We want a foldable camera quadcopter for children and first-time pilots, sold as a cheap toy at 100,000 a year. They'll fly it in gardens and parks, crash it often and carry it home in a school bag. Open, it can take up 420 x 380 mm over the turning rotors. Folded, it has to fit 210 x 210 x 75 mm, and folding an arm shouldn't take more than 6 N at its end.

The energy budget is 179 g flying mass, 23.5 W in hover from a 3.7 V supply and 0.28 h (17 minutes) a charge. Whatever happens, keep it under 250 g. The battery has to swap without tools and charge outside the aircraft from USB. We need 720p video to a phone and onto a micro SD card (11 x 15 x 1 mm), with a camera that can be aimed by hand from 10° above level to 60° below. It should hold its height by itself, work 80 m from the handset on 2.4 GHz, and carry lights that show its nose and corners. A hard landing puts 5 N on each corner. If someone blocks a rotor, the drive must shut itself off before it burns.

We're an ordinary toy company: our own moulding, painting and assembly halls, a toolroom, and the usual suppliers for electronics, motors, batteries, metal pressings, turned parts, castings, springs, rubber, foam, textiles and packaging. Dry weather only, so no sealing needed.

---

**1. The energy budget picks the rotor**

At 179 g each rotor lifts 0.44 N. The ideal hover power of a 155 mm disc is 0.44^1.5 / √(2 × 1.2 × 0.0189) = 1.4 W. A 75 mm disc, which a small motor could turn directly, needs twice that. I take 155 mm.

The energy is 23.5 W × 0.28 h = 6.6 Wh, so one 3.7 V, 1,800 mAh pouch cell (34 x 65 x 9 mm, 42 g).

**2. Brushed motors through 7:1**

At the 205 g that the design comes to, each rotor lifts 0.5 N in hover and needs about 6.2 mN·m. A cheap 8.5 x 20 mm coreless motor gives 0.65 mN·m per ampere, so direct drive would draw 9.5 A, against a 3 A limit. Brushless motors would do it, but each needs a three-phase controller, which is too dear here.

A 9-tooth pinion and a 63-tooth gear of module 0.4 give 7:1 at 14.4 mm between centres.

- Hover: 6.2 / (7 × 0.9) = 1.0 mN·m at the motor, about 1.65 A with its idle current.
- Full throttle on a fresh pack: 2.2 A, 8.4 mN·m, 5,600 rpm and 0.68 N.
- At the 3 A limit: 11.5 mN·m.

The motor stands upright in the landing foot, so one shape serves as leg and motor housing. The 2 mm steel rotor shaft runs in two bronze bushes. A clip and washer under the lower bush carry the lift.

**3. Folding flat, front arms first**

Arms that fold downward would hang 69 mm below a hinge about 29 mm up. With the body's 35 mm above that, the folded aircraft is over 100 mm tall. The arms therefore swing flat, about vertical pivots at x ±59.5, y ±65.5 mm.

Four arms lying parallel to the body would collide: two pods on one side need 2 × 69.3 = 138.6 mm and the pivots are 131 mm apart. Spreading the pivots lengthens the body. Instead the front arms fold through 121.5° and the rear ones are held by a notch at 100°, which leaves about 2 mm between pods. The price is a fixed order of folding, with the blades turned aside by hand.

A sprung tooth in each arm's floor clicks into notches in the hinge. I estimate 229 N·mm to unlatch, or 229 / 53.5 = 4.3 N at the rotor axis. The drive's reaction is at most 11.5 N·mm, so it cannot fold an arm in flight.

**4. A hinge deep enough for landings**

Five newtons on a foot, 56 mm out from the body's side, puts 280 N·mm into the ear's root. A lower cheek alone is 7.5 mm deep. I add a cover over the arm, screwed to the 6 mm post and to the cheek's root, with an eye over a screw sleeve inside the body. Cheek and cover then work as one beam 16 mm deep. Ribs carry the ear's walls on into the body.

**5. Thin mouldings that part at one height**

Body, ears and arms all part 29 mm above the floor, so most moulds open straight up and down. Walls are 0.9 to 1.1 mm ABS, because mass is the tightest target. PC serves for windows, lenses and the light-piping button, PP for propellers that get struck, acetal for the gear and PA6 for the pinion.

Opposite rotors turn the same way and neighbours opposite ways, so their torques cancel. Propellers therefore come in two mirrored hands. So do arms and covers, because the corners mirror each other. Bare blades can cut a child or hurt an eye, so each rotor needs a guard that clips on, and off by hand for folding. The socket at the arm's end, whose plug the closed arm traps, must be changed to take it.

**6. A battery that goes in one way**

The pack, 38 x 95 x 12.4 mm, slides in from the tail under a deck and latches. A rail on one side stops it going in upside down. Two gold-plated bronze springs press on its pads with about 2 N each.

Peak current is 4 × 3 A plus 0.9 A for video and lights, about 13 A. The fuse is 15 A and the electronic cut-off acts at 17 A or more. The charging lead plugs into the pack's side. It comes in the box, bought with its charger built in: from a 5 V, 1 A USB supply it gives 0.7 A up to 4.2 V and stops when the current has fallen to 0.07 A. It reads the pack's thermistor and charges only between 0 and 45 °C. A flat pack takes at least 1.8 / 0.7 = 2.6 h.

**7. Boards, camera and wires**

- The flight board sits on the deck near the middle. Foam shields its pressure sensor from rotor wash.
- A shunt under each motor switch lets the controller hold the motor to 3 A and stop it after 0.3 s there.
- Each radio has a 31 mm wire antenna, a quarter wave at 2.4 GHz.
- The video board lies ahead of the battery, with its card slot in a finger scoop under an ear.
- The camera turns on two trunnions, and O-rings hold its setting.
- Each arm carries four leads along its inner side, round the hinge and through a 1.2 mm slit. Ribs squeeze a silicone sleeve onto them, so the fold does not pull on the solder joints in the arm. The camera's ribbon has a loop for the tilt.

**How it is made**

- Injection moulding: all plastic pieces. At 400,000 arms a year the tools should pay back. Slides form the battery's mouth, the card slot, the foot's cooling slots and the propeller's dent.
- Silver paint: canopy, tail shell, hinge covers and pod caps.
- Turning, knurling and grinding: rotor shafts.
- Stamping and gold plating: battery contacts.
- Etched and machine-placed: flight, video, battery and six light boards.
- Die cutting: sensor foam.
- Bought: motors, cell, camera and Wi-Fi modules, bushes, clips, washers, O-rings, sleeves, plugs, switch, antenna, charging lead and 48 thread-forming screws, 42 of them alike (1.7 x 5).

**Assembly and service**

1. Press the bushes into the arm top and the pinion onto the motor. Fit the O-ring, then the motor. Drop gear and shaft through the bushes; add washer and clip.
2. Lay lens, light board and wires in the arm bottom, fit the plug that blanks the guard socket at the arm's end, close with three screws and snap on the cap.
3. Clamp the camera under the nose. Fit video board, deck, flight board, windows and nose lights.
4. Drop the arms on their posts, add rings and covers, and plug in the leads.
5. Put the button into the canopy and screw the dome under it. Screw on this top, then the tail shell, from below.
6. Screw on the propellers and slide in the battery.

A propeller changes with one screw. An arm comes out once the tail shell, which overlaps the dome, the top and the arm's hinge cover are off.

**Check against the brief**

| Target | Verdict |
|---|---|
| 179 g | Missed: about 205 g (body 72, pack 53, arms 60, rotors 16, camera 4) |
| Under 250 g | Not yet shown: of the 45 g left, a 2.5 Ah cell takes about 42 × 0.7 / 1.8 = 16 g; guards, stronger motors and thicker roots are still to be weighed |
| 23.5 W in hover | Missed: about 7.5 A × 3.7 V = 28 W |
| 0.28 h | Missed: 1.8 Ah / 7.5 A = 0.24 h, 14 minutes at most, since lift runs out before the cell is empty |
| Open 420 x 380 mm | Met: 365 x 342 |
| Folded 210 x 210 x 75 mm | Met: 190 x 183 x 64, guards off, blades lengthwise |
| Folding, 6 N | To be tested; 4.3 N estimated |
| 5 N on each corner | To be tested; about 21 MPa at the ear's root estimated |
| Camera 10° up to 60° down | Met: 21° up to 72° down |
| Tool-free battery | Met: it latches and slides out by hand |
| USB charging outside | To be tested: the pack has its socket, the charging lead its charger |
| Micro SD card | To be tested; slot of 11.6 x 2 mm provided |
| 720p, 80 m, height hold, lights | To be tested |
| Blocked rotor | Cut-off provided; to be tested |
| Children, frequent crashes | Missed: the blades are bare and a 0.3 m fall can break an ear; guards, their sockets and thicker roots have to be worked out |
| 100,000 a year | Not yet shown: the processes suit it, but mould cavities, cycle times and assembly hours have to be worked out |
| Cheap | Not costed: parts, tools and labour have to be priced before release |

17 minutes needs a cell of at least 7.5 × 0.28 = 2.1 Ah. Near 250 g, hover takes about 4 × 1.65 × 250 / 205 + 0.9 = 9 A and the cell at least 2.5 Ah, so pack and bay must grow. Buyer: may mass and hover power stay above 179 g and 23.5 W, up to just under 250 g and about 9 × 3.7 = 33 W?

Weak spots:

- Lift is 4 × 0.68 / 2.01 = 1.35 times weight on a fresh pack and only about 1.1 times at 3.7 V, so climb fades; near 250 g the latter falls to 1.1 × 205 / 250 = 0.9, and it sinks. Gusts and guards need more: a stronger motor has to be worked out, with its seat, gearing, leads, plugs and fuse.
- A 0.3 m fall onto one foot on a hard floor can break an ear. It will crash often, so body, hinge covers and arm tops need thicker roots, sized by drop tests, in a PC/ABS that still fills 0.9 mm walls.
- The arm top may yield from 8 to 11 N on a propeller.
- Motor temperature in flight is unmeasured. It must be measured, also on the feet children grip.

None of this is in the model that follows, nor are the guards and the larger cell. All of it holds up release, and so does the buyer's answer.

design.py (build123d, millimetres) builds the pieces and their assembly, and ends with product, the parts list, where each made piece names the folder of its shop programs. Its other words: bodies: what moves as one, the first standing still; joins: how the copies of a body hold; joints: a tree, each at 0 in the pose drawn; stops: copies that meet at the end of a range; couples: gears, screws, belts and cables; followers: pushed along until they touch; cables: drawn only; order: each copy with the way it comes from, and how far; show: about six seconds of the product at work; bends: pressed aside as the other moves; limbs: a latch, tab or flap that bends as part of its piece; yearly: how many are made in a year; spec: the ratings, loads, sizes and flows of such a product; drives: what moves each axis; tools: tool points with their payload; balances: it walks, flies, swims or balances. Part 1 of 3:

FILE: design.py
"""Foldable camera quadcopter: four geared rotors on folding arms, a tilting nose camera and a slide-in battery."""

import math
from functools import cache

from build123d import *


# ---------------------------------------------------------------- mouldings
WALL, BODY_WALL = 0.9, 0.92    # the lower body has the longest flow
DRAFT, CORE_DRAFT = 1, 0.6
SEAM = 29                      # body, ears and arms all part at this height
SHELL, RIM = 0.98, 1.15        # wall of the sculpted shells; a shell's rim is so many times as thick
COVER_WALL = 1.05              # hinge covers, pod caps and camera
SEAM_GAP = 0.15
PILOT, CLEAR, HEAD_ROOM = 1.3, 1.9, 3.8      # holes for the 1.7 mm thread-forming screws
BOSS, SLEEVE = 3.8, 5.7        # outside of a boss with a pilot hole, and of one with a counterbore
NEST, UNDER_HEAD = 0.9, 1.1    # a boss nests this deep in its mate; plastic under a screw's head

# ---------------------------------------------------------------- arms: u runs out from the pivot, v toward nose or tail
PIVOT_X, PIVOT_Y = 59.5, 65.5
ARM_ANGLE, ARM_LENGTH = 31.5, 53.5
FOLD = 90 + ARM_ANGLE
REAR_FOLD = 100                # the rear pods come to rest beside the front ones
ARM_BOTTOM, ARM_TOP, ARM_EDGE = 25.5, 33.6, 1.3
ROOT_R, NECK_HALF, HEEL = 9.7, 8.3, 6.5
POST_D, POST_PLAY, HUB_D = 6, 0.2, 8.6
POD_R, POD_FLOOR, POD_TOP = 15.8, 34, 38.5
LOBE_R, FOOT_R, FOOT_EDGE = 7.5, 7.5, 2
BOWL = [(SEAM, 69.3), (25, 68.8), (22, 67.4), (19, 64.8), (16, 61), (13, 56.8), (10, 53.2), (6, 49.6), (2.5, 47.2)]  # height, reach along u
CREASE_U, CREASE_V = 39.3, 6.9                                    # where the bowl runs into the foot
VENTS, VENT_W, VENT_Z = (-4.9, 0, 4.9), 1.2, (12, 24)
INLET_R, INLET_ANGLE, INLET_SPAN = 8.7, 27, 24                    # two arc slots round the motor's lobe
INLET_PAD_U, INLET_PAD = 27, 0.6                                  # a pad under them makes good the arm's section
WELL_VENT, WELL_VENT_D = (46.3, 6.3), 5                           # they lead the rotor's wash from the gear well down the motor's can
CRADLE_ANGLE, CRADLE_TOP = 70, 17                                 # ribs that steady the can's lower end
ARM_SCREWS = [(25.5, 0), (57.5, 11.4), (57.5, -11.4)]
TONGUE_ROOT, TONGUE_TIP, TONGUE_W, TONGUE_T, TONGUE_SLOT = 20, 7, 7.5, (2.3, 1.4), 1    # detent tongue in the arm's floor; thick at root and tip
DETENT_U, DETENT_LONG, DETENT_HIGH, DETENT_TIP, DETENT_FLANK = 8.8, 2.6, 1, 0.6, 50     # its tooth
DETENT_PRELOAD, DETENT_PAST = 0.2, 0.7                            # a notch keeps the tooth so far lifted, and lies so many degrees past its stop
PLUG_W, PLUG_TOP = 10, 33
LENS_U, LENS_D, LENS_SEAT, LENS_PROUD, LENS_LEAN = 56.5, 13, 19.5, 1.1, 3
BEAD_R, BEAD_HIGH, BEAD_PITCH = 1.4, 0.25, 2.1                    # the lens's beaded face
CAP_R, CAP_LOBE_R, CAP_TOP, CAP_EDGE = 14.3, 6, 41, 0.9
CAP_PLAY, CAP_LEDGES = 0.1, (0, 70, -70, 148, -148)               # the cap stands on ledges in the gear well
SLOT_R, SLOT_W, SLOT_SPAN = 8.3, 3, 52
HOOK_ANGLES, HOOK_W, HOOK_T, BARB = (120, -120), 4, 1, 0.35

# ---------------------------------------------------------------- rotor drives
MODULE, PINION_TEETH, GEAR_TEETH, SHIFT, BACKLASH = 0.4, 9, 63, 0.45, 0.15
RATIO = GEAR_TEETH / PINION_TEETH
MOTOR_U = ARM_LENGTH - MODULE * (PINION_TEETH + GEAR_TEETH) / 2
MOTOR_D, MOTOR_LENGTH, MOTOR_SHAFT, MOTOR_SHAFT_LENGTH = 8.5, 20, 1, 5   # 8520 coreless motor
PINION_Z, PINION_W = 35.5, 3.5
GEAR_Z, GEAR_W, GEAR_HUB_D, GEAR_FLATS, GEAR_TOP = 36.1, 2.4, 5.2, 4, 47.5
MOTOR_RING_Z, MOTOR_RING_SEAT = 30.3, 10.1                               # squeezes the 1 mm cord by 20%
SHAFT_D, SHAFT_Z, SHAFT_LENGTH, SHAFT_LEAD, KNURL = 2, 24, 17.5, 0.25, 5
BUSH_D, BUSH_LENGTH, BUSH_FLANGE_D, BUSH_FLANGE = 4, 2, 5, 0.6
TUBE_Z, END_FLOAT, WASHER_T = 26.8, 0.3, 0.3
WASHER_Z = TUBE_Z - BUSH_FLANGE - END_FLOAT - WASHER_T
CLIP_GROOVE_D, CLIP_GROOVE_W, CLIP_T = 1.5, 0.5, 0.4                     # DIN 6799, size 1.5
CLIP_Z = WASHER_Z - CLIP_T

# ---------------------------------------------------------------- propellers
PROP_R, STEM_D, STEM_Z, BOSS_D, BOSS_Z, PROP_TOP, CUP_D = 77.5, 7.6, 40, 10.3, 45.5, 53, 7.4
# Control sections: radius, leading edge, trailing edge, height of the chord's middle, drop from edge to edge, thickness
BLADE = [(3, 3, -3, 48.6, 2.2, 3.4), (9, 5, -5, 48.6, 3.8, 1.7), (19, 7.8, -8, 48.9, 4.9, 1.3), (26, 9.7, -9.9, 49.2, 5.3, 1.2),
         (34, 9, -9.1, 49.6, 4.7, 1.1), (50, 7.8, -7.8, 50.3, 3.9, 1), (64, 6.9, -6.7, 51, 3.2, 0.9), (78, 6, -5.6, 51.7, 2.6, 0.8)]
BLADE_EDGE, CAMBER, TIP_R = 0.7, 0.045, (3, 1.8)      # the tip's leading and trailing corner

# ---------------------------------------------------------------- body
HALF_WIDTH, NOSE_Y, SHOULDER_Y, TAIL_Y = 36.85, -83.4, 44, 76.8
# Skins, as control points of their half sections: y, crown, spine, flank, ridge, valley, brow, wall (each x, z), half width
HULL = [(-83.6, 27.5, (1, 27.4), (2, 27.3), (3, 27.2), (3.7, 27), (4.3, 26.8), (4.8, 26.5), 5),
        (-83.1, 32.5, (2, 32.5), (4, 32.2), (6, 32), (8, 31.5), (9.5, 31), (10.7, 29.5), 11),
        (-80.5, 36, (3, 36), (7, 35.5), (10, 35), (13, 34.5), (16, 33.5), (17.7, 31.5), 18),
        (-76, 38.5, (4, 38.5), (9, 37.5), (14, 37), (18, 36.5), (22, 36), (24.7, 33), 25),
        (-70.5, 41, (5, 40.5), (11, 39.5), (18, 39), (23, 38.5), (28, 38), (31.6, 35), 32),
        (-66, 46, (5, 45.5), (12, 43), (20, 42), (26, 40.5), (32, 40.5), (36.6, 39), 37),
        (-60, 50.5, (5, 50), (12, 46.5), (21, 46), (27, 43.5), (33, 45), (36.5, 42), 36.9),
        (-50, 55, (5, 54.5), (12, 48), (24, 50.5), (27, 42.5), (34, 51.5), (36.5, 47), 36.9),
        (-40, 58, (5, 58), (11, 50), (24, 54), (28, 43), (34, 52), (36.5, 48), 36.9),
        (-32, 59.5, (5, 59.5), (10, 51), (25, 55), (28, 44), (34, 46), (36.5, 42), 36.9),
        (-24, 61, (5, 61), (10, 52.5), (25, 53), (27.5, 45), (29, 39), (29.7, 34), 30),
        (-15, 62.5, (5, 62.5), (10, 55), (19, 52), (22, 46), (23.7, 40), (24.3, 34), 24.6),
        (-4, 63.5, (5, 63.5), (10, 58), (17, 53), (21, 47), (23, 41), (23.7, 34), 24),
        (10, 64, (5, 64), (11, 60.5), (17, 54), (21, 47), (23, 41), (23.9, 34), 24.3),
        (22, 64, (5, 64), (12, 61), (18, 54), (22, 47), (25, 40), (26.5, 34), 27),
        (33, 63, (6, 63), (13, 60), (18, 53.5), (23, 46), (27, 39), (29.6, 33), 30.2),
        (44, 59.5, (6, 59.5), (13, 57), (18, 50.5), (23, 43.5), (27, 37), (29.6, 32), 30.2),
        (54, 54, (5, 54), (11, 52), (16, 47), (20, 41), (24, 36), (26, 31), 26.5),
        (62, 46, (3, 46), (7, 44.5), (11, 42), (14, 38), (17, 34), (18.6, 30), 19),
        (66, 36, (2, 36), (4, 35.5), (6, 34), (8, 32.5), (10, 30.5), (11.6, 28), 12),
        (67, 27.5, (1, 27.4), (2, 27.3), (3, 27.2), (3.7, 27), (4.3, 26.8), (4.8, 26.5), 5)]
TAIL = [(42, 31, (8, 31), (20, 31), (28, 30), (29, 47), (34, 50), (36.2, 48), 36.9),
        (50, 44, (8, 44), (18, 43), (26, 40), (30, 47), (34, 49), (36.2, 46.5), 36.9),
        (57, 51, (8, 50), (16, 47), (25, 44.5), (30, 45.5), (34, 47), (36.2, 45), 36.9),
        (65, 46, (8, 45), (16, 42.5), (24, 41), (30, 41), (34, 41.5), (36.3, 40), 36.9),
        (69, 42, (7, 41.5), (14, 40), (21, 38.5), (26, 37.5), (30, 36.5), (32.7, 34), 33),
        (74, 37, (4, 37), (9, 36), (13, 35), (17, 34), (20, 33), (21.7, 31), 22),
        (76.5, 32, (2, 32), (4, 31.7), (6, 31.4), (8, 31), (9.5, 30.5), (10.7, 29), 11),
        (77, 27.5, (1, 27.4), (2, 27.3), (3, 27.2), (3.7, 27), (4.3, 26.8), (4.8, 26.5), 5)]
SPINE = [(34, -8), (15, -2, 8), (10.8, 9, 30), (4.8, 32.6, 4.8)]                 # the canopy's rear edge in plan: x, y, radius
SKIRT = [(-12, 49), (21, 40.5, 80), (43.7, 31), (52, 37), (80, 37)]                    # the dome's lower edge: y, z, radius
DOME_FLOOR, DOME_FLOOR_Y, DOME_SCREWS = 53.5, 5, [(0, 21.5), (0, 28)]
BUTTON_Y, BUTTON_TOP, BUTTON_SEAT, BUTTON_TRAVEL = 13, 63.5, 61.2, 0.25      # its top lies 0.45 under the crown, safe from knocks
BUTTON_PLAY = 0.5                                                            # over its flange, so that the canopy never holds the switch down
BUTTON_FLANGE = BUTTON_SEAT - BUTTON_PLAY
SWITCH_Y, PIPE_Y, PIPE_END, LEG_D = 10.5, 15, 30.3, 2.6                      # one leg presses the switch, the other ends over the red lamp
BUTTON_DROP = 0.8                                                            # without the switch it sinks so far, onto the dome's floor
BUTTON = [(5.6, -3.8, 1.8), (3, 3.8, 3.4)]
PLAN = [(12.5, NOSE_Y, 20), (24.5, -76.2, 60), (HALF_WIDTH, -66.5, 6), (HALF_WIDTH, -32.9, 13), (24, -15.3, 28), (24, 9.5, 70),
        (29.5, 32.5), (29.7, SHOULDER_Y), (HALF_WIDTH, SHOULDER_Y), (HALF_WIDTH, 65.5, 6), (24, 73.5, 40), (11, TAIL_Y, 30)]
WAIST_TUCK = {32.5: 5.7}                                                     # at this y the side leans in by so much toward the belly
BELLY_Z, CHIN_Z, CHIN_Y = 5.7, 17.3, -65
BILGE = [(22, BELLY_Z, 6), (29, 12.5, 12), (42, 19), (42, 40)]               # the underside across
TIE_X, TIE_Y, TIE_Z, TIE_T, EYE_D = 30.3, 60.6, 33.5, 1.3, 7.9               # a hinge cover's eye goes over the screw sleeve here
CANOPY_SCREWS, TAIL_SCREWS, JOINT_Z = [(TIE_X, -TIE_Y)], [(TIE_X, TIE_Y)], 36
WAIST_SCREW, WAIST_JOINT = (23.2, 39.5), 34.5                                # holds the dome, and with it the canopy's rear
SEAM_TABS, TAB_HIGH = [(28.3, -24), (22.8, -2), (26.2, 25), (28.2, WAIST_SCREW[1])], 2    # they stand inside the canopy's rim
EAR_R, EAR_BOTTOM, CHEEK_TOP, COVER_BOTTOM, COVER_TOP, COVER_EDGE = 11.2, 21.5, 25.3, 33.8, 37.5, 0.8
EAR_SCREW, RING_SEAT, PIVOT_SEAT = (-18.5, 5.6), 34.8, 35.7
WIRE_GATE_Y, WIRE_GATE_W = 51, 7
WINDOW_AT, WINDOW_ANGLE, WINDOW_LENGTH, WINDOW_TOP, WINDOW_RISE = (19, -78), 27.7, 20.4, 34.2, 8.5
WINDOW_LAMP_T, WINDOW_PEG_D, WINDOW_FOOT = 5.8, 2.2, 1.1
BELLY_VENTS = [*((x, -41, 3.4, 25) for x in range(-15, 16, 5)), *((x, y, 9.6, 26) for x in (-12, 0, 12) for y in (15, 43.5)), *((side * 11.5, -8, 10.6, 15) for side in (1, -1)), *((side * 13, 66.5, 6, 9) for side in (1, -1))]     # x, y, width, length

# ---------------------------------------------------------------- camera
CAMERA_Y, CAMERA_Z, CAMERA_UP, TILT_RANGE = -75, 17.5, 18, (-3, 90)
BARREL_R, BARREL_HALF, BAND_R, BAND_HALF, RING_D, RING_REACH = 7.5, 10.3, 8.3, 6, 11.6, 11.3
RING_FLUTES, FLUTE_R = 40, 0.22
TRUNNION_D, BLOCK_X, BLOCK_FRONT, RECESS_ROOF = 4, (10.9, 17.4), -79.5, 26.8
BLOCK_GAP, BLOCK_GAP_DEEP = 1, 2                                             # the gap beside each block is 1 wide
TRUNNION_CAP_R, TRUNNION_CAP_T, TRUNNION_SCREW_Y, RING_GROOVE_D = 4.2, 1.6, -68.3, 5.6
TRUNNION_X = sum(BLOCK_X) / 2
CAMERA_SCREW_X, MODULE_SIDE, MODULE_Z, STOP_LUG_X = 6.9, 8.5, (-1, 3.5), (7.2, 9.6)
RIBBON_Y, RIBBON_END = 3.4, 12.5                                             # the 24-way end has to pass each slot

# ---------------------------------------------------------------- battery and boards
PACK_HALF, PACK_FRONT, PACK_BACK, PACK_Z, PACK_SEAM, PACK_TOP, PACK_WALL = 19, -17.5, 77.5, 6.8, 13, 19.2, 0.9
LID_RIM, PACK_RIB, PACK_LIPS = 1, 1, (57, 66)                                # the wall under the weld's ridge; ribs; the lid's locating lips behind the cell, from y to y
LID_TAB_W, LID_TAB_DEEP, LID_TAB_TAPER, LID_TAB_PLAY = 3, 1.2, 10, 0.05      # the lid's locating tab between the contact windows
DIRECTOR = 0.3                                                               # height of the ridge that the ultrasonic weld melts
CHARGE_PORT = (4, 8)                                                         # window for a JST ZH 3-way plug
PAD_WINDOW = 4.6                                                             # the contact windows reach so far each side of the seam
CELL, CELL_Y = (34, 65, 9), 21.5                                             # 903465 pouch cell
LATCH_ROOT, LATCH_CATCH, LATCH_W, LATCH_T, LATCH_HIGH, LATCH_LIFT = 57, 72, 11, 1.2, 1, 1.4
OVERTRAVEL = 0.4                                                             # the pack goes in so far past its catch
KEY_W, KEY_T = 0.8, 1.4                                                      # a rail on one side: the pack won't go in upside down
BAY_HALF, RAIL_TOP, DECK_Z, LEAD_IN = PACK_HALF + 0.25, 9.6, 19.4, 2
RUNNER_X, RUNNER_END, RUNNER_HIGH = 17, 73, 3.6                              # two runners of the deck roof the bay back to its mouth
DECK_SCREWS = [(15.5, PACK_FRONT - OVERTRAVEL - BOSS / 2), (21.2, 15), (22.1, TIE_Y)]       # the front bosses are the pack's stop
CONTACT_X, CONTACT_T, CONTACT_W = 6.5, 0.35, 5.5
CONTACT_R, CONTACT_BENDS, CONTACT_SHANK, CONTACT_LEG, CONTACT_TIP = 1.2, (25, -60), 3.2, 11.8, 1.6      # toward the pack, then back from its knee
CONTACT_FREE = 4                                                             # degrees further toward the pack than it sits: 0.73 mm and 2 N at the knee
CONTACT_PIN_X, CONTACT_PIN_W, CONTACT_PIN_LONG, CONTACT_HOLE = 1.6, 1.2, 1.7, 1.4           # two pins, soldered in the flight board
BOARD_T, LAMP_T = 0.8, 0.8
FLIGHT, FLIGHT_Y, FLIGHT_Z, FLIGHT_HOLES = (38, 56), 2, 28, [(15.5, -11), (15.5, 15)]
ARM_PLUG_AT, POD_PLUG_AT = (14.2, 24), (16, 18)                              # each motor's and each pod light's, from the flight board's middle
XH_PITCH, XH_ROW, XH_PIN, XH_TAIL, XH_HOLE = 2.5, 0.525, 0.64, 3.4, 1        # JST XH
NOSE_PLUG, VIDEO_PLUG, BARO_AT = (16, -4.5), (-16, 5), (0, 24.6)
SWITCH_HIGH, ANTENNA_AT, ANTENNA = 7, (17.3, 8.5), 31                        # a quarter wave at 2.4 GHz
VIDEO, VIDEO_X, VIDEO_Y, VIDEO_Z, VIDEO_HOLES = (46, 30), 3, -43.5, 11.5, [(-17.3, -55.8), (20, -31.5)]
VIDEO_SOCKET, RIBBON_SOCKET, WIFI_AT = (21.7, -37), (-1, -53), (-3.5, -38.6)
CARD_Y, CARD_SLOT, SCOOP_HALF, SCOOP_ROOF = -48.5, (11.6, 2), 6.8, 20        # micro SD, 11 x 15 x 1
CARD_X = VIDEO_X + VIDEO[0] / 2 + 1                                          # the latched card ends flush with this wall, and springs out 4
PACK_BOARD, PACK_BOARD_Y = (35.4, 10.4), PACK_FRONT + 1.25
LAMP, LAMP_PEG_X, LAMP_PEG_D, LAMP_PAD_X = (16, 6), 6.3, 1.6, 3.9
CELL_TAB_X = 8.5
FOAM_D, FOAM_HOLE, FOAM_RING_T, FOAM_T = 9.6, 3.6, 1.5, 2
BOARD_HOLE = 2
MOTOR_WIRE, THIN_WIRE, RIBBON_T, TAB_T = 0.9, 0.6, 0.15, 0.2
WIRE_V, WIRE_Z, GRIP_U, WIRE_SLIT = -5.8, 27.8, 30, 1.2                      # where the wires lie in an arm
WIRE_SLEEVE_D, WIRE_BUNDLE, WIRE_GRIP = 3.2, 1.8, 1.4                        # ribs this far from its axis squeeze the sleeve's wall by 29% onto the wires

CUT, KEEP = Mode.SUBTRACT, Mode.INTERSECT
LOW = (Align.CENTER, Align.CENTER, Align.MIN)


# ================================================================ shapes that the mouldings share
def sin(degrees):
    return math.sin(math.radians(degrees))


def cos(degrees):
    return math.cos(math.radians(degrees))


def both(points):
    """Each point and its mirror image across x = 0."""
    return [(side * x, *rest) for x, *rest in points for side in (1, -1)]


def outline(points, symmetric=False):
    """A face through corners (x, y) or (x, y, radius); symmetric: they are the right half."""
    if symmetric:
        points = [*points, *((-x, *rest) for x, *rest in reversed(points))]
    if sum(a[0] * b[1] - a[1] * b[0] for a, b in zip(points, [*points[1:], points[0]])) < 0:
        points = points[::-1]
    face = Face(Wire.make_polygon([p[:2] for p in points]))
    for x, y, radius in (p for p in points if len(p) == 3):
        face = face.fillet_2d(radius, [face.vertices().sort_by_distance((x, y, 0))[0]])
    return face


def oblong(x0, x1, y0, y1, *radius):
    return outline([(x0, y0, *radius), (x1, y0, *radius), (x1, y1, *radius), (x0, y1, *radius)])


def disc(x, y, radius):
    return Face(Wire.make_circle(radius, Plane((x, y, 0))))


def inset(face, distance):
    return Face(face.outer_wire().offset_2d(-distance, kind=Kind.INTERSECTION)) if distance else face


def slab(face, z0, z1, draft=DRAFT):
    """The face at z0, drawn up or down to z1, narrowing by its draft."""
    face = face if face.normal_at().Z > 0 else -face
    way = Vector(0, 0, abs(z1 - z0))
    solid = Solid.extrude_taper(face, way, draft) if draft else Solid.extrude(face, way)
    return (solid if z1 > z0 else solid.mirror(Plane.XY)).moved(Pos(0, 0, z0))


def pin(x, y, z0, z1, d, draft=DRAFT):
    """A boss, peg or hole, d across at z0, narrowing toward z1."""
    base, high = Plane((x, y, z0), x_dir=(1, 0, 0), z_dir=(0, 0, z1 - z0)), abs(z1 - z0)
    return Solid.make_cone(d / 2, d / 2 - high * sin(draft), high, base) if draft else Solid.make_cylinder(d / 2, high, base)


def bore(x, y, z0, z1, d, lead=0.3, draft=0):
    """A hole with a lead-in at its mouth, z0."""
    way = math.copysign(1, z1 - z0)
    section = outline([(0, 0), (d / 2 + lead, 0), (d / 2, way * lead), (d / 2 - abs(z1 - z0) * sin(draft), z1 - z0), (0, z1 - z0)])
    return Solid.revolve(Plane.XZ * section, 360, Axis.Z).moved(Pos(x, y, z0))


def peg(x, y, z0, z1, d, lead=0.3, draft=0):
    """A peg with a lead-in at its tip, z1."""
    way, tip = math.copysign(1, z1 - z0), d / 2 - abs(z1 - z0) * sin(draft)
    section = outline([(0, 0), (d / 2, 0), (tip, z1 - z0 - way * lead), (tip - lead, z1 - z0), (0, z1 - z0)])
    return Solid.revolve(Plane.XZ * section, 360, Axis.Z).moved(Pos(x, y, z0))


def brick(x0, x1, y0, y1, z0, z1):
    return slab(oblong(x0, x1, y0, y1), z0, z1, 0)


def rib(x0, x1, y, z0, z1, thick=BODY_WALL):
    """A rib along x that is so thick at its free edge, z1."""
    half = thick / 2 + abs(z1 - z0) * sin(0.55)
    return slab(oblong(x0, x1, y - half, y + half), z0, z1, 0.55)


def across(face, x0=-60, x1=60):
    """A face in (y, z), drawn along x."""
    return Solid.extrude(Plane.YZ.offset(x0) * face, (x1 - x0, 0, 0))


def along(face, y0=-100, y1=100):
    """A face in (x, z), drawn along y."""
    return Solid.extrude(Plane.XZ.offset(-y0) * face, (0, y1 - y0, 0))


def roller(x0, x1, radius, y=0, z=0):
    return across(disc(y, z, radius), x0, x1)


def pair(*solids):
    """The solids and their mirror images across x = 0."""
    return [s for solid in solids for s in (solid, solid.mirror(Plane.YZ))]


def other_hand(part, plane=Plane.XZ):
    with BuildPart() as turned:
        add(part)
        mirror(about=plane, mode=Mode.REPLACE)
    return turned.part


def halved(rows):
    """Twice as many rows of control points for the same cubic spline."""
    out = [rows[0]]
    for a, b, c in zip(rows, rows[1:], [*rows[2:], None]):
        out += [[(p + q) / 2 for p, q in zip(a, b)], [(p + q * 6 + r) / 8 for p, q, r in zip(a, b, c)] if c else b]
    return out


def skin(table, sunk=0):
    """The solid under a sculpted skin, or under one that lies so far inside it. It runs on below the seam."""
    rows = [[Vector(0, y, crown), *(Vector(x, y, z) for x, z in between), Vector(half, y, SEAM - 3)] for y, crown, *between, half in table]
    rows = [[*(Vector(-p.X, p.Y, p.Z) for p in row[:0:-1]), *row] for row in rows]
    net = halved(halved([list(row) for row in zip(*halved([list(column) for column in zip(*rows)]))]))[::2]
    last_row, last = len(net) - 1, len(net[0]) - 1

    def inside(i, j):
        lengthwise, crosswise = net[min(i + 1, last_row)][j] - net[max(i - 1, 0)][j], net[i][min(j + 1, last)] - net[i][max(j - 1, 0)]
        p = net[i][j] - crosswise.cross(lengthwise).normalized() * sunk * (RIM if sunk > 0 and min(j, last - j) < 3 else 1)
        return Vector(p.X, net[i][j].Y + (sunk if i == 0 else -sunk) if i in (0, last_row) else p.Y, SEAM - 3 - 1.5 * sunk if j in (0, last) else p.Z)

    knots = [0, 0, 0, *range(last - 1), *[last - 2] * 3]
    sections = [[inside(i, j) for j in range(last + 1)] for i in range(last_row + 1)]
    return Solid.make_loft([Wire([Edge.make_bspline(s, knots, 3), Edge.make_line(s[-1], s[0])]) for s in sections])


@cache
def hull(sunk=0):
    return skin(HULL, sunk)


def above(z):
    return brick(-100, 100, -100, 100, z, 100)


def counterbore(x, y, z0, joint):
    """A screw's way up from z0 to the joint face of its boss."""
    seat = joint - UNDER_HEAD
    return [pin(x, y, z0, seat, HEAD_ROOM - 0.2 + 2 * (seat - z0) * sin(0.6), 0.6), pin(x, y, seat - 0.5, joint, CLEAR, 0)]


def sleeve(x, y, z0, joint):
    """The boss round a counterbore, with a nest for its mate."""
    top = joint + NEST
    return pin(x, y, z0, top, SLEEVE - 0.2 + 2 * (top - z0) * sin(0.6), 0.6).cut(pin(x, y, top, joint, BOSS + 0.2, 5))


def hanging_boss(x, y, z0, z1, deep):
    """A boss that ends at z1, with its pilot hole."""
    tip = pin(x, y, z0, z1, BOSS - 0.2 + 2 * abs(z1 - z0) * sin(0.6), 0.6)
    return tip.cut(bore(x, y, z1, z1 + math.copysign(deep, z0 - z1), PILOT + 0.04, 0.2, CORE_DRAFT))


# ================================================================ corners, left and right as seen from the front
CORNERS = {"front left": (-1, -1), "front right": (1, -1), "rear left": (-1, 1), "rear right": (1, 1)}
HAND = {name: sx * sy for name, (sx, sy) in CORNERS.items()}           # 1: hand A, whose rotor turns anticlockwise
HEADING = {name: math.degrees(math.atan2(sy * sin(ARM_ANGLE), sx * cos(ARM_ANGLE))) for name, (sx, sy) in CORNERS.items()}
BLADE_ANGLE = {"front left": 62, "front right": 116, "rear left": 61, "rear right": 124.5}
ARM = {name: Location((sx * PIVOT_X, sy * PIVOT_Y, 0), (0, 0, HEADING[name])) for name, (sx, sy) in CORNERS.items()}


def on_arm(corner, u, v=0, z=0):
    return (ARM[corner] * Pos(u, HAND[corner] * v, z)).position


def at_corners(solid):
    """A solid of hand A, at all four pivots."""
    return [(solid if HAND[c] > 0 else solid.mirror(Plane.XZ)).moved(ARM[c]) for c in CORNERS]


def ear_outline(root_x):
    """A hinge ear in its arm's frame, from the body's side at root_x."""
    dx, dy = root_x - PIVOT_X, SHOULDER_Y - PIVOT_Y
    outer = ((dx + EAR_R * sin(ARM_ANGLE)) / cos(ARM_ANGLE), EAR_R)
    kink = ((dy + EAR_R * cos(ARM_ANGLE)) / sin(ARM_ANGLE), -EAR_R)
    root = (dx * cos(ARM_ANGLE) + dy * sin(ARM_ANGLE), dy * cos(ARM_ANGLE) - dx * sin(ARM_ANGLE))
    return Face(Wire([*Wire.make_polygon([(0, EAR_R), outer, root, kink, (0, -EAR_R)], close=False).edges(),
                      Edge.make_three_point_arc((0, -EAR_R), (EAR_R, 0), (0, EAR_R))]))


def jaw_outline():
    """Where an ear's walls give way to the arm: their ends are its two stops."""
    flank = lambda u: tuple((Rot(0, 0, -FOLD) * Pos(u, (ROOT_R - NECK_HALF) * u / MOTOR_U - ROOT_R - 0.03)).position)[:2]
    return outline([(-HEEL - 0.03, 14), (-HEEL - 0.03, 0), flank(12), flank(25), (14, flank(25)[1]), (14, 14)])


def heel_stop(z0, z1):
    return slab(oblong(-HEEL - 2.4, -HEEL - 0.03, 7.9, EAR_R - 0.6), z0, z1, 0.6)


def tie_frame():
    """In an arm's frame: the screw sleeve behind its ear, with x toward the ear."""
    return ARM["rear right"].inverse() * Pos(TIE_X, TIE_Y)


def tie_slot(y):
    """Lets a hinge cover's eye through the shell."""
    return slab(oblong(HALF_WIDTH - 3, HALF_WIDTH + 2, y - TIE_T / 2 - 0.25, y + TIE_T / 2 + 0.25), SEAM - 1, COVER_TOP - COVER_WALL + SEAM_GAP, 0.6)


def detent_tooth(tip_z, past=0):
    """The detent's tooth with its tip at tip_z, or the notch for it, which is deeper by a third of past and longer by past at each end."""
    half = lambda rise: DETENT_TIP / 2 + rise * cos(DETENT_FLANK) / sin(DETENT_FLANK)
    section = outline([(half(-past / 3), tip_z - past / 3), (half(DETENT_HIGH), tip_z + DETENT_HIGH)], symmetric=True)
    return across(section, DETENT_U - DETENT_LONG / 2 - past, DETENT_U + DETENT_LONG / 2 + past)


def window_frame():
    return Location((*WINDOW_AT, 0), (0, 0, WINDOW_ANGLE))


# ================================================================ lower body
@cache
def lower_body_form(sunk=0):
    """The lower body's outside, or the room so far inside it."""
    low, section = BELLY_Z - 3, outline(BILGE, symmetric=True)
    rim = inset(outline(PLAN, symmetric=True), sunk)
    keel = inset(outline([(x - WAIST_TUCK.get(y, 0), y, *radius) for x, y, *radius in PLAN], symmetric=True), sunk + (SEAM - low) * sin(DRAFT))
    side = outline([(-95, 40), (-95, CHIN_Z), (CHIN_Y, CHIN_Z), (CHIN_Y + 7, BELLY_Z - 2), (95, BELLY_Z - 2), (95, 40)])
    with BuildPart() as form:
        loft([Pos(0, 0, SEAM) * rim, Pos(0, 0, low) * keel], ruled=True)
        add(along(inset(section, sunk)), mode=KEEP)
        add(across(inset(side, sunk)), mode=KEEP)
    return form.part


@cache
def lower_body_room():
    """The inside, less its bosses and ribs: the core forms it."""
    floor = BELLY_Z
    with BuildPart() as room:
        add(lower_body_form(BODY_WALL))
        # housing of the camera recess, cored out over the trunnion blocks
        add(slab(oblong(-BLOCK_X[1] - WALL, BLOCK_X[1] + WALL, -95, CHIN_Y + WALL), CHIN_Z - 3, RECESS_ROOF + WALL, 0.6), mode=CUT)
        add(pair(slab(oblong(BLOCK_X[1] - 1, BLOCK_X[1] + BLOCK_GAP + WALL + 0.1, -95, BLOCK_FRONT + BLOCK_GAP_DEEP + WALL + 0.1), CHIN_Z - 3, RECESS_ROOF + WALL, 0.6)), mode=CUT)
        add(pair(slab(oblong(BLOCK_X[0] + WALL, BLOCK_X[1] - 0.8, BLOCK_FRONT + WALL + 0.3, TRUNNION_SCREW_Y - 2.2), RECESS_ROOF + WALL, CAMERA_Z + 3.9)))
        add(pair(slab(outline([(TRUNNION_X + 2, TRUNNION_SCREW_Y - 1.2), (BLOCK_X[1] + 2, TRUNNION_SCREW_Y - 1.2), (BLOCK_X[1] + 2, CHIN_Y + 2), (BLOCK_X[0] + 1.2, CHIN_Y + 2),
                               (BLOCK_X[0] + 1.2, TRUNNION_SCREW_Y + 2), (TRUNNION_X + 2, TRUNNION_SCREW_Y + 2)]), RECESS_ROOF + WALL, CAMERA_Z + 1.1, 0.6)))
        add(ribbon_window())
        # battery bay: side rails from its mouth to its head
        add(pair(slab(oblong(BAY_HALF - 0.05, BAY_HALF + WALL + 0.05, PACK_FRONT, TAIL_Y), floor, RAIL_TOP, 0.55),
                 slab(oblong(DECK_SCREWS[1][0] + 1, 27, DECK_SCREWS[1][1] - 1, DECK_SCREWS[1][1] + 1), floor, DECK_Z, 0.55)), mode=CUT)
        # housing of the card's finger scoop, and bosses
        add(card_scoop(WALL), mode=CUT)
        add([*sleeve_feet(), *lower_body_bosses()], mode=CUT)
        # ribs that carry each ear's two walls on into the body, and ribs under the seam's tabs
        low, (waist_x, waist_y) = BILGE[1][1] - 2.5, WAIST_SCREW
        add(pair(*(rib(2, 8.5, 0, low, SEAM).moved(Pos(TIE_X, s * TIE_Y) * Rot(0, 0, s * ARM_ANGLE)) for s in (1, -1)),
                 rib(DECK_SCREWS[2][0] + 1, TIE_X - 2, TIE_Y, floor, DECK_Z), rib(CARD_X + 1, HALF_WIDTH, -SHOULDER_Y - WALL / 2, low, SEAM),
                 rib(waist_x + 2, HALF_WIDTH, waist_y, floor, SEAM),
                 *(rib(x - 2, HALF_WIDTH, y, floor, SEAM) for x, y in SEAM_TABS[:-1])), mode=CUT)
    return room.part


def body_screws():
    """x, y and the height of the joint, for each screw that goes up into a shell."""
    return [*((x, y, JOINT_Z) for x, y in both(CANOPY_SCREWS + TAIL_SCREWS)), *both([(*WAIST_SCREW, WAIST_JOINT)])]


def sleeve_feet():
    """The screw sleeves from the floor to the seam."""
    return [pin(x, y, BELLY_Z, SEAM, SLEEVE - 0.2 + 2 * (joint + NEST - SEAM) * sin(0.6) + 2 * (SEAM - BELLY_Z) * sin(0.55), 0.55) for x, y, joint in body_screws()]


def seam_tabs():
    tab = outline([(-1.7, SEAM), (0, SEAM), (0, SEAM + TAB_HIGH - 0.8), (-0.6, SEAM + TAB_HIGH), (-1.6, SEAM + TAB_HIGH)])
    return pair(*(along(tab, -WALL / 2, WALL / 2).moved(Pos(x, y)) for x, y in SEAM_TABS))


def card_scoop(grown=0):
    """Room for a fingertip at the micro SD slot, under the right front ear."""
    root = grown + (SCOOP_ROOF - BILGE[1][1]) * sin(0.6)
    return slab(oblong(CARD_X - root, HALF_WIDTH + 3, CARD_Y - SCOOP_HALF - root, CARD_Y + SCOOP_HALF + root), BELLY_Z, SCOOP_ROOF + grown, 0.6)


def card_slot():
    """The card's slot, and a notch to push it through; formed by a slide."""
    (wide, high), low, back = CARD_SLOT, VIDEO_Z + BOARD_T + 0.1, CARD_X - WALL - 0.3
    return across(oblong(CARD_Y - wide / 2, CARD_Y + wide / 2, low, low + high, 0.3), back, CARD_X + 1).fuse(across(oblong(CARD_Y - 3.5, CARD_Y + 3.5, VIDEO_Z, VIDEO_Z + 4.5, 0.9), back, CARD_X + 1))


def ribbon_window():
    return slab(oblong(-RIBBON_END / 2 - 0.5, RIBBON_END / 2 + 0.5, CHIN_Y - 2.5, CHIN_Y + 2), SEAM, CHIN_Z + 0.6)


def lower_body_bosses():
    window_peg = (window_frame() * Pos(LAMP_PEG_X, WINDOW_LAMP_T)).position
    return [*(hanging_boss(x, y, BELLY_Z, DECK_Z, 8) for x, y in both(DECK_SCREWS)),
            *(hanging_boss(x, y, BELLY_Z, VIDEO_Z, 4.8) for x, y in VIDEO_HOLES),
            *pair(pin(window_peg.X, window_peg.Y, CHIN_Z, SEAM - WINDOW_FOOT, 4.6).cut(
                bore(window_peg.X, window_peg.Y, SEAM - WINDOW_FOOT, CHIN_Z + 1.7, WINDOW_PEG_D + 0.1, draft=CORE_DRAFT)))]


def lower_body_pockets():
    """Camera recess, screw ways and openings in the underside: the cavity forms them."""
    recess = slab(oblong(-BLOCK_X[1], BLOCK_X[1], -95, CHIN_Y), CHIN_Z - 3, RECESS_ROOF, 0.6).cut(
        *pair(slab(oblong(BLOCK_X[0] - 0.1, BLOCK_X[1] + 1, BLOCK_FRONT, CHIN_Y + 1), RECESS_ROOF, CAMERA_Z, 0.6),
              brick(*STOP_LUG_X, CAMERA_Y - 0.5, CAMERA_Y + 1.65, CAMERA_Z + 7.9, RECESS_ROOF)))
    gap = slab(oblong(BLOCK_X[1] - 0.15, BLOCK_X[1] + BLOCK_GAP + 0.1, -95, BLOCK_FRONT + BLOCK_GAP_DEEP), CHIN_Z - 3, RECESS_ROOF, 0.6)
    return [recess, card_scoop(), *pair(gap, *trunnion_seat(CAMERA_Y, CAMERA_Z, TRUNNION_X), bore(TRUNNION_X, TRUNNION_SCREW_Y, CAMERA_Z, CAMERA_Z + 8, PILOT, 0.2)),
            *(s for x, y, joint in body_screws() for s in counterbore(x, y, BELLY_Z, joint)),
            *(slab(oblong(x - w / 2, x + w / 2, y - long / 2, y + long / 2, w / 3), BELLY_Z - 1, BELLY_Z + WALL + 0.5) for x, y, w, long in BELLY_VENTS),
            slab(oblong(-LATCH_W / 2 - 1.5, LATCH_W / 2 + 1.5, LATCH_CATCH - 11, LATCH_CATCH + 0.02, 1), BELLY_Z - 1, BELLY_Z + WALL + 0.5, 0)]       # latch window


def trunnion_seat(y, z, x=0):
    return [roller(x - 3.6, x + 3, TRUNNION_D / 2 + 0.1, y, z), roller(x - 0.7, x + 0.7, RING_GROOVE_D / 2, y, z)]


def battery_mouth():
    """Flared at its sides and top; formed by a slide from the tail."""
    inner, floor = RUNNER_END - 0.5, BELLY_Z + BODY_WALL
    section = lambda y, flare: (Plane.XZ.offset(-y) * oblong(-BAY_HALF - flare, BAY_HALF + flare, floor, DECK_Z + 0.1 + flare)).outer_wire()
    keyway = brick(0, BAY_HALF + KEY_W + 0.1, inner, 110, PACK_SEAM - KEY_T - 0.4, PACK_SEAM + 0.5)
    return Solid.make_loft([section(inner, 0), section(PACK_BACK, LEAD_IN / 2), section(110, LEAD_IN)], ruled=True).fuse(keyway)


def cheek_pockets():
    """Coring under a lower cheek and its post, less pads under the detent's notches, and the way of the screw that ties the cover's root to it."""
    pads = [slab(disc(DETENT_U + 0.8, 0, 2.6), CHEEK_TOP, CHEEK_TOP - WALL - 0.6).moved(Rot(0, 0, -angle)) for angle in (0, REAR_FOLD, FOLD)]
    return [slab(inset(ear_outline(HALF_WIDTH - 0.8), WALL + 0.15), EAR_BOTTOM, CHEEK_TOP - WALL).cut(*pads), pin(0, 0, EAR_BOTTOM, CHEEK_TOP + 2, POST_D - 2 * WALL),
            *counterbore(*EAR_SCREW, CHEEK_TOP - 1.5, SEAM - NEST)]


def cheek_hollow():
    return slab(inset(ear_outline(HALF_WIDTH - 1.5), WALL), SEAM, CHEEK_TOP)


@cache
def lower_cheek():
    """A lower hinge cheek with its post, in its arm's frame."""
    ear = ear_outline(HALF_WIDTH - 0.8)
    with BuildPart() as cheek:
        add(slab(ear, SEAM, EAR_BOTTOM))
        add([cheek_hollow(), slab(jaw_outline(), SEAM, CHEEK_TOP, 0.6)], mode=CUT)
        add([heel_stop(CHEEK_TOP, SEAM), pin(0, 0, CHEEK_TOP, ARM_BOTTOM, HUB_D, 0), peg(0, 0, CHEEK_TOP, COVER_BOTTOM, POST_D, 0.4, CORE_DRAFT),
             sleeve(*EAR_SCREW, CHEEK_TOP, SEAM - NEST)])
        add([*cheek_pockets(), bore(0, 0, COVER_BOTTOM, CHEEK_TOP + 3, 1.55, 0.2, CORE_DRAFT)], mode=CUT)
    return cheek.part


def detent_notches():
    """Two for each arm: open and folded. At a stop the tooth rests on one flank and keeps the arm against it."""
    notch = detent_tooth(ARM_BOTTOM - DETENT_HIGH + DETENT_PRELOAD, 0.3)
    return [notch.moved(ARM[c] * Rot(0, 0, -HAND[c] * angle)) for c, (_, sy) in CORNERS.items() for angle in (-DETENT_PAST, FOLD + DETENT_PAST if sy < 0 else REAR_FOLD)]


def wire_gates():
    return [s for y in (WIRE_GATE_Y, -WIRE_GATE_Y)
            for s in pair(slab(oblong(HALF_WIDTH - 2.5, HALF_WIDTH + 2, y - WIRE_GATE_W / 2, y + WIRE_GATE_W / 2), SEAM, CHEEK_TOP))]


def make_lower_body():
    with BuildPart() as body:
        add(lower_body_form())
        add(lower_body_room(), mode=CUT)
        add([*(sleeve(x, y, SEAM, joint) for x, y, joint in body_screws()), *seam_tabs()])
        add(at_corners(lower_cheek()))
        add([*lower_body_pockets(), *wire_gates(), *detent_notches()], mode=CUT)
        add([battery_mouth(), card_slot()], mode=CUT)
    return body.part


def deck_ramps():
    """Lead-ins for the pack, under the runners' ends and under the deck's rear edge."""
    ramp = lambda y, long, half: across(outline([(y - long, DECK_Z), (y + 0.5, DECK_Z), (y + 0.5, DECK_Z + 0.6 * long), (y, DECK_Z + 0.6 * long)]), -half, half)
    return [ramp(RUNNER_END, LEAD_IN, BAY_HALF), ramp(DECK_SCREWS[1][1] + 3, LEAD_IN / 2, RUNNER_X - 1)]


def make_deck():
    """Roofs the battery bay, carries the flight board, backs the contacts and is the strut between the rear ears."""
    _, (waist_x, waist_y), (rear_x, rear_y) = DECK_SCREWS
    edge, top, back, side = BAY_HALF - 0.5, DECK_Z + WALL, contact_back(), CONTACT_X + CONTACT_W / 2 + 0.2
    boss_x, boss_y = FLIGHT_HOLES[0]
    plan = [(edge, back - 2.2, 2), (edge, waist_y - 6, 3), (waist_x + 2, waist_y - 2.3, 2), (waist_x + 2, waist_y + 3, 2)]
    stay = outline([(side, back - 1.1), (side + 1.1, back - 1.1), (side + 1.1, back + 1.5), (boss_x - 0.3, boss_y - 1.3), (boss_x - 1.3, boss_y - 0.7), (side, back + 1.8)])
    with BuildPart() as deck:
        add([slab(outline(plan, symmetric=True), DECK_Z, top, 0), *pair(slab(oblong(RUNNER_X - 0.5, rear_x + 2.1, rear_y - 2.1, rear_y + 2.1, 1), DECK_Z, top, 0))])
        add(slab(outline([(side, back), (side, back + 3), (13.3, boss_y + 1), (13.3, waist_y - 2.5, 3)], symmetric=True), top, DECK_Z, 0), mode=CUT)
        add([hanging_boss(x, y, top, FLIGHT_Z, 6) for x, y in both(FLIGHT_HOLES)])
        add(rib(-RUNNER_X, RUNNER_X, waist_y + 2.4, top, top + 2, 1.1))
        add([*pair(slab(oblong(RUNNER_X - 0.55, RUNNER_X + 0.55, waist_y + 0.5, RUNNER_END), DECK_Z, DECK_Z + RUNNER_HIGH, 0.6)), rib(-RUNNER_X - 2.5, RUNNER_X + 2.5, rear_y, DECK_Z, DECK_Z + RUNNER_HIGH, 1)])
        # the wall that the contacts' shanks bear on, and its stays, which also prop the board and screen the plugs' pins
        add([slab(oblong(-side - 0.5, side + 0.5, back - 1.1, back + 0.03), top, FLIGHT_Z - 1.5, 0.55), *pair(slab(stay, top, FLIGHT_Z, 0.55))])
        add([*(pin(x, y, top, DECK_Z, CLEAR, 0) for x, y in both(DECK_SCREWS)), *deck_ramps()], mode=CUT)
    return deck.part


# ================================================================ canopy, dome and tail
def spine_outline(grown=0):
    return inset(outline([(SPINE[0][0], -20), *SPINE], symmetric=True), -grown)


def over_skirt(lift=0):
    return across(outline([(SKIRT[0][0], 90), *SKIRT, (SKIRT[-1][0], 90)])).moved(Pos(0, 0, lift))


def window_notch(shrunk=0):
    half = WINDOW_LENGTH / 2 - shrunk
    top = lambda s: WINDOW_TOP - shrunk + s * sin(WINDOW_RISE)
    return along(outline([(-half - 0.1, SEAM - 1), (half + 0.1, SEAM - 1), (half, top(half), 1.2), (-half, top(-half), 1.2)]), -4, 5).moved(window_frame())


def button_outline(grown=0):
    (x0, y0, r0), (x1, y1, r1) = BUTTON
    return outline([(x0 + 1.4 * grown, y0 - grown, r0 + grown), (x1 + 0.7 * grown, y1 + grown, r1 + grown)], symmetric=True)


def button_block(grown, z0, z1):
    return Solid.make_loft([button_outline(grown - less).outer_wire().moved(Pos(0, 0, z)) for less, z in ((0, z0), (abs(z1 - z0) * sin(DRAFT), z1))], ruled=True)


@cache
def canopy_openings():
    """For the dome and the button: the cavity forms them."""
    behind = brick(-50, 50, SKIRT[2][0], 90, SEAM - 5, 90)
    return [over_skirt().cut(slab(spine_outline(), 30, 95, 0)).fuse(behind), slab(button_outline(0.15), 66, BUTTON_SEAT - 0.5, 0).moved(Pos(0, BUTTON_Y))]


@cache
def canopy_room():
    with BuildPart() as room:
        add(hull(SHELL))
        add([*(hanging_boss(x, y, 60, JOINT_Z, 20) for x, y in both(CANOPY_SCREWS)), *(hanging_boss(x, y, 66, DOME_FLOOR, 12) for x, y in DOME_SCREWS),
             button_block(1.35, 66, BUTTON_SEAT).moved(Pos(0, BUTTON_Y))], mode=CUT)
    return room.part


def make_canopy():
    with BuildPart() as canopy:
        add(hull())
        add(above(SEAM), mode=KEEP)
        add(canopy_room(), mode=CUT)
        add([*canopy_openings(), *pair(window_notch(), tie_slot(-TIE_Y))], mode=CUT)
    return canopy.part


@cache
def dome_pockets():
    """The well that the canopy's spine lies in, and the holes in its floor."""
    spine = spine_outline(2 * SEAM_GAP)
    return [slab(spine, 65, 40, 0.6).cut(brick(-30, 30, DOME_FLOOR_Y, 50, 30, DOME_FLOOR)),
            *(pin(x, y, DOME_FLOOR + 1, DOME_FLOOR - WALL, CLEAR, 0) for x, y in DOME_SCREWS), slab(outline([(LEG_D / 2 + 0.15, 0), (LEG_D / 2 + 0.15, PIPE_Y + LEG_D / 2 + 0.15, 1.2)], symmetric=True), DOME_FLOOR + 1, DOME_FLOOR - WALL - 0.5, 0)]


@cache
def dome_room():
    well = slab(spine_outline(2 * SEAM_GAP + WALL), 66, DOME_FLOOR - WALL, 0.6) & brick(-30, 30, DOME_FLOOR_Y - 0.5, 50, 30, 70)
    return hull(SHELL).cut(well, *(hanging_boss(x, y, 52, WAIST_JOINT, 16) for x, y in both([WAIST_SCREW])))


def make_dome():
    with BuildPart() as dome:
        add(hull())
        add(over_skirt(SEAM_GAP), mode=KEEP)
        add(dome_room(), mode=CUT)
        add(dome_pockets(), mode=CUT)
    return dome.part


def behind_fins(sunk=0):
    return across(outline([(SHOULDER_Y + sunk, SEAM - 6), (90, SEAM - 6), (90, 70), (SHOULDER_Y + sunk + 47 * sin(DRAFT), 70)]))


@cache
def tail_form():
    return skin(TAIL) & behind_fins() & above(SEAM)


@cache
def tail_room():
    return (skin(TAIL, SHELL) & behind_fins(SHELL * RIM)).cut(*(hanging_boss(x, y, 55, JOINT_Z, 20) for x, y in both(TAIL_SCREWS)))


def make_tail_shell():
    with BuildPart() as tail:
        add(tail_form())
        add(tail_room(), mode=CUT)
        add([hull(-2 * SEAM_GAP), *pair(tie_slot(TIE_Y))], mode=CUT)
    return tail.part


def cover_room():
    return slab(inset(ear_outline(HALF_WIDTH + 0.1), COVER_WALL), SEAM, COVER_TOP - COVER_WALL)


def make_hinge_cover_a():
    ear = ear_outline(HALF_WIDTH + 0.1)
    with BuildPart() as cover:
        add(slab(ear, SEAM, COVER_TOP))
        rim = cover.faces().sort_by(Axis.Z)[-1].edges()
        chamfer(rim - [rim.sort_by_distance((-26, 4, COVER_TOP))[0]], COVER_EDGE)
        add([cover_room(), slab(jaw_outline(), SEAM, COVER_BOTTOM, 0.6)], mode=CUT)
        ceiling = COVER_TOP - COVER_WALL
        add([heel_stop(ceiling, SEAM), pin(0, 0, ceiling, RING_SEAT, 10.6), pin(0, 0, ceiling, COVER_BOTTOM, 6.9),
             hanging_boss(*EAR_SCREW, ceiling, SEAM - NEST, 7.5)])
        # ribs from the root's boss to the outer wall and to the root wall take the push of the stops
        add([slab(oblong(1.2, reach, -0.55, 0.55), ceiling, SEAM + 0.6, 0.6).moved(Pos(*EAR_SCREW) * Rot(0, 0, angle)) for reach, angle in ((5, 90), (3.4, 180 - ARM_ANGLE))])
        # the eye ties the cover to the body, so that cover and cheek carry a landing as one deep beam
        eye = slab(oblong(SLEEVE / 2, HALF_WIDTH - TIE_X + 0.8, -TIE_T / 2, TIE_T / 2), SEAM, ceiling, 0.6).fuse(pin(0, 0, TIE_Z, ceiling, EYE_D, 0.6))
        add(eye.cut(pin(0, 0, SEAM, TIE_Z, SLEEVE + 0.6, 0), bore(0, 0, TIE_Z, ceiling, SLEEVE, draft=CORE_DRAFT)).moved(tie_frame()))
        add([pin(0, 0, COVER_TOP, PIVOT_SEAT, 4.2), pin(0, 0, COVER_TOP, COVER_BOTTOM, 2.2, 0)], mode=CUT)
    return cover.part


def make_hinge_cover_b():
    return other_hand(make_hinge_cover_a())

@cache
def make_nose_window_right():
    # a foot with a peg, and two slotted posts that stand the light board behind the lens
    half, front, sole = LAMP[0] / 2, WINDOW_LAMP_T - LAMP_T, SEAM - WINDOW_FOOT
    post = slab(oblong(half - 0.9, half + 1.3, front - 1.25, WINDOW_LAMP_T + 1.25), SEAM, SEAM + 2.8, 0.6).cut(brick(0, half + 0.1, front - 0.05, WINDOW_LAMP_T + 0.05, SEAM, SEAM + 3))
    foot = [slab(oblong(-half - 1.4, half + 1.4, 1.4, WINDOW_LAMP_T + 1.6), SEAM, sole), peg(LAMP_PEG_X, WINDOW_LAMP_T, sole, sole - 3, WINDOW_PEG_D - 0.1), *pair(post)]
    with BuildPart() as window:
        add(window_notch(SEAM_GAP))
        add(slab(oblong(-15, 15, -8, 2.6), SEAM, 40).moved(window_frame()), mode=KEEP)
        add(hull(), mode=KEEP)
        add([s.moved(window_frame()) for s in foot])
    return window.part


def make_nose_window_left():
    return other_hand(make_nose_window_right(), Plane.YZ)


SWITCH_TOP = FLIGHT_Z + BOARD_T + SWITCH_HIGH


def make_power_button():
    """One leg presses the switch; the other takes the red lamp's light in at its end and pipes it up. Their shoulders keep the button in its guide."""
    under = BUTTON_FLANGE - 1.1
    with BuildPart() as button:
        add(button_block(0, BUTTON_FLANGE, BUTTON_TOP))
        fillet(button.faces().sort_by(Axis.Z)[-1].edges(), 0.6)
        add(slab(button_outline(0.9), BUTTON_FLANGE, under, 0))
        for y, end in ((SWITCH_Y - BUTTON_Y, SWITCH_TOP), (PIPE_Y - BUTTON_Y, PIPE_END)):
            add([pin(0, y, under, end, LEG_D, 0.55), rib(-LEG_D, LEG_D, y, under, DOME_FLOOR + BUTTON_DROP, 1.1)])
    return button.part


# ================================================================ arms
def beam_outline():
    with BuildSketch() as beam:
        with BuildLine():
            start = (-HEEL, math.sqrt(ROOT_R ** 2 - HEEL ** 2))
            Polyline((0, -ROOT_R), (MOTOR_U, -NECK_HALF), (MOTOR_U + 5, -NECK_HALF), (MOTOR_U + 5, NECK_HALF), (MOTOR_U, NECK_HALF), (-HEEL, ROOT_R + 0.2), start)
            ThreePointArc(start, (-ROOT_R, 0), (0, -ROOT_R))
        make_face()
    return beam.face()


def hook_frames():
    return [Pos(ARM_LENGTH, 0) * Rot(0, 0, angle) for angle in HOOK_ANGLES]


def guard_socket():
    return slab(oblong(ARM_LENGTH + POD_R - 3, ARM_LENGTH + POD_R + 1, -PLUG_W / 2, PLUG_W / 2), SEAM, PLUG_TOP, 0.6)


def wire_grip(v0, v1, z0, z1):
    """One of three ribs that pinch the wires' sleeve and take the hinge's pull off their joints."""
    return slab(oblong(GRIP_U - 0.7, GRIP_U + 0.7, v0, v1), z0, z1, 0.6)


def crush_seat(u, z0, z1, d, lead=0.4):
    """Eight flats, 0.08 tight, that crush to a bush or a motor's can."""
    corner = (d - 0.08) / 2 / cos(22.5)
    flats = outline([(u + corner * cos(a), corner * sin(a)) for a in range(0, 360, 45)])
    return slab(flats, z0, z1, 0).fuse(pin(u, 0, z0, z0 + math.copysign(lead, z1 - z0), 2 * corner + 0.25, 20 / lead))


def arm_top_room():
    hollow = slab(inset(beam_outline(), WALL), SEAM, ARM_TOP - WALL)
    return [hollow.chamfer(ARM_EDGE - 0.55, None, hollow.faces().sort_by(Axis.Z)[-1].edges()), pin(ARM_LENGTH, 0, SEAM, POD_FLOOR, 2 * (POD_R - WALL))]


def arm_inlets():
    with BuildSketch(mode=Mode.PRIVATE) as inlets:
        for middle in (180 - INLET_ANGLE, 180 + INLET_ANGLE):
            SlotArc(Edge.make_circle(INLET_R, start_angle=middle - INLET_SPAN / 2, end_angle=middle + INLET_SPAN / 2), VENT_W)
    return inlets.faces()


def arm_top_pockets():
    """Gear well with the cap's ledges, hook notches, the upper bush's seat and the air's ways: the cavity forms them."""
    floor, hub = POD_FLOOR + WALL, Pos(ARM_LENGTH, 0)
    ledges = [rib(CAP_R - 1, CAP_R + 1, 0, floor, POD_TOP).moved(hub * Rot(0, 0, angle)) for angle in CAP_LEDGES]
    return [pin(ARM_LENGTH, 0, POD_TOP, floor, 2 * (CAP_R + CAP_PLAY), 0.6).fuse(pin(MOTOR_U, 0, POD_TOP, floor, 2 * (CAP_LOBE_R + CAP_PLAY), 0.6)).cut(*ledges),
            *(slab(oblong(CAP_R - HOOK_T - BARB - 0.2, CAP_R + CAP_PLAY, -HOOK_W / 2 - 0.15, HOOK_W / 2 + 0.15), POD_TOP, POD_FLOOR, 0.6).moved(f) for f in hook_frames()),
            crush_seat(ARM_LENGTH, floor, floor - BUSH_LENGTH - 0.1, BUSH_D),
            *(pin(WELL_VENT[0], s * WELL_VENT[1], floor, POD_FLOOR, WELL_VENT_D) for s in (1, -1)),
            *(slab(inlet, ARM_TOP + 0.5, ARM_TOP - WALL - INLET_PAD, 0.6).moved(Pos(MOTOR_U, 0)) for inlet in arm_inlets())]


@cache
def make_arm_top_a():
    beam, ceiling, tip = beam_outline(), ARM_TOP - WALL, ARM_LENGTH + POD_R
    with BuildPart() as top:
        add(slab(beam, SEAM, ARM_TOP))
        chamfer(top.faces().sort_by(Axis.Z)[-1].edges(), ARM_EDGE)
        with BuildPart() as tower:
            add(pin(ARM_LENGTH, 0, SEAM, POD_TOP, 2 * POD_R, 0.6))
            add(pin(MOTOR_U, 0, ceiling, POD_TOP, 2 * LOBE_R))
            chamfer(tower.faces().sort_by(Axis.Z)[-1].edges(), 0.6)
        add([pin(MOTOR_U, 0, ceiling, ARM_TOP + 0.5, 2 * LOBE_R + 0.9, 5), pin(12.4, 1.5, ARM_TOP, ARM_TOP + 0.3, 1.4, 20)])
        add([*arm_top_room(), guard_socket()], mode=CUT)
        # hinge hub, motor seat, bearing tube, wire grip, pad, screw bosses and the guard plug's ribs
        add([pin(0, 0, ceiling, SEAM, HUB_D), pin(MOTOR_U, 0, POD_FLOOR, SEAM + 0.4, MOTOR_RING_SEAT + 2.1, 0.6) & above(0).cut(brick(0, MOTOR_U, -9, 9, ceiling + 0.5, 40)),
             pin(ARM_LENGTH, 0, POD_FLOOR, TUBE_Z, BUSH_D + 2.8), wire_grip(WIRE_V - 2.3, WIRE_V + 1, ceiling, WIRE_Z + WIRE_GRIP) & arm_top_room()[0],
             slab(oblong(INLET_PAD_U, MOTOR_U, -ROOT_R, ROOT_R), ceiling, ceiling - INLET_PAD) & arm_top_room()[0],
             *(hanging_boss(u, v, POD_FLOOR if v else ceiling, SEAM - NEST, 4.5) for u, v in ARM_SCREWS),
             *(slab(oblong(tip - 3.7, tip - 2.5, v0, v1), POD_FLOOR, SEAM, 0.6) for v0, v1 in ((1.1, 4), (-4, -1.1)))])
        # the ring goes into its seat first; the motor, pushed up through it, drives it against the seat's floor
        add([*arm_top_pockets(), bore(0, 0, SEAM, ARM_TOP, POST_D + POST_PLAY - 0.06, draft=CORE_DRAFT),
             bore(MOTOR_U, 0, SEAM + 0.4, MOTOR_RING_Z + 0.5, MOTOR_RING_SEAT, draft=CORE_DRAFT), crush_seat(MOTOR_U, MOTOR_RING_Z + 0.5, POD_FLOOR, MOTOR_D, 1), pin(MOTOR_U, 0, POD_FLOOR, POD_TOP, 6, 0),
             crush_seat(ARM_LENGTH, TUBE_Z, TUBE_Z + BUSH_LENGTH + 0.1, BUSH_D), pin(ARM_LENGTH, 0, TUBE_Z, POD_FLOOR, BUSH_D - 0.6)], mode=CUT)
    return top.part


def make_arm_top_b():
    return other_hand(make_arm_top_a())


@cache
def bowl(sunk=0):
    """Circles that all pass through the crease at the foot, each reaching less far out than the one above."""
    rings = []
    for i, (z, reach) in enumerate(BOWL):
        (z0, e0), (z1, e1) = BOWL[max(i - 1, 0)], BOWL[min(i + 1, len(BOWL) - 1)]
        v = CREASE_V - (SEAM - z) * sin(2)
        centre = (reach ** 2 - CREASE_U ** 2 - v ** 2) / (2 * (reach - CREASE_U))
        slope = math.hypot(1, (e0 - e1) / (z0 - z1)) - 1
        rings.append(Wire.make_circle(reach - centre - sunk * (1 + slope / 2), Plane((centre - sunk * slope / 2, 0, z + sunk * (i == len(BOWL) - 1)))).rotate(Axis((centre - sunk * slope / 2, 0, 0), (0, 0, 1)), 180))
    return Solid.make_loft(rings)


def foot(sunk=0):
    radius, top = FOOT_R - sunk, ARM_BOTTOM + 1.5
    return Solid.revolve(Plane.XZ * outline([(0, sunk), (radius - top * sin(0.7), sunk, FOOT_EDGE - sunk), (radius, top), (0, top)]), 360, Axis.Z).moved(Pos(MOTOR_U + 0.3, 0))
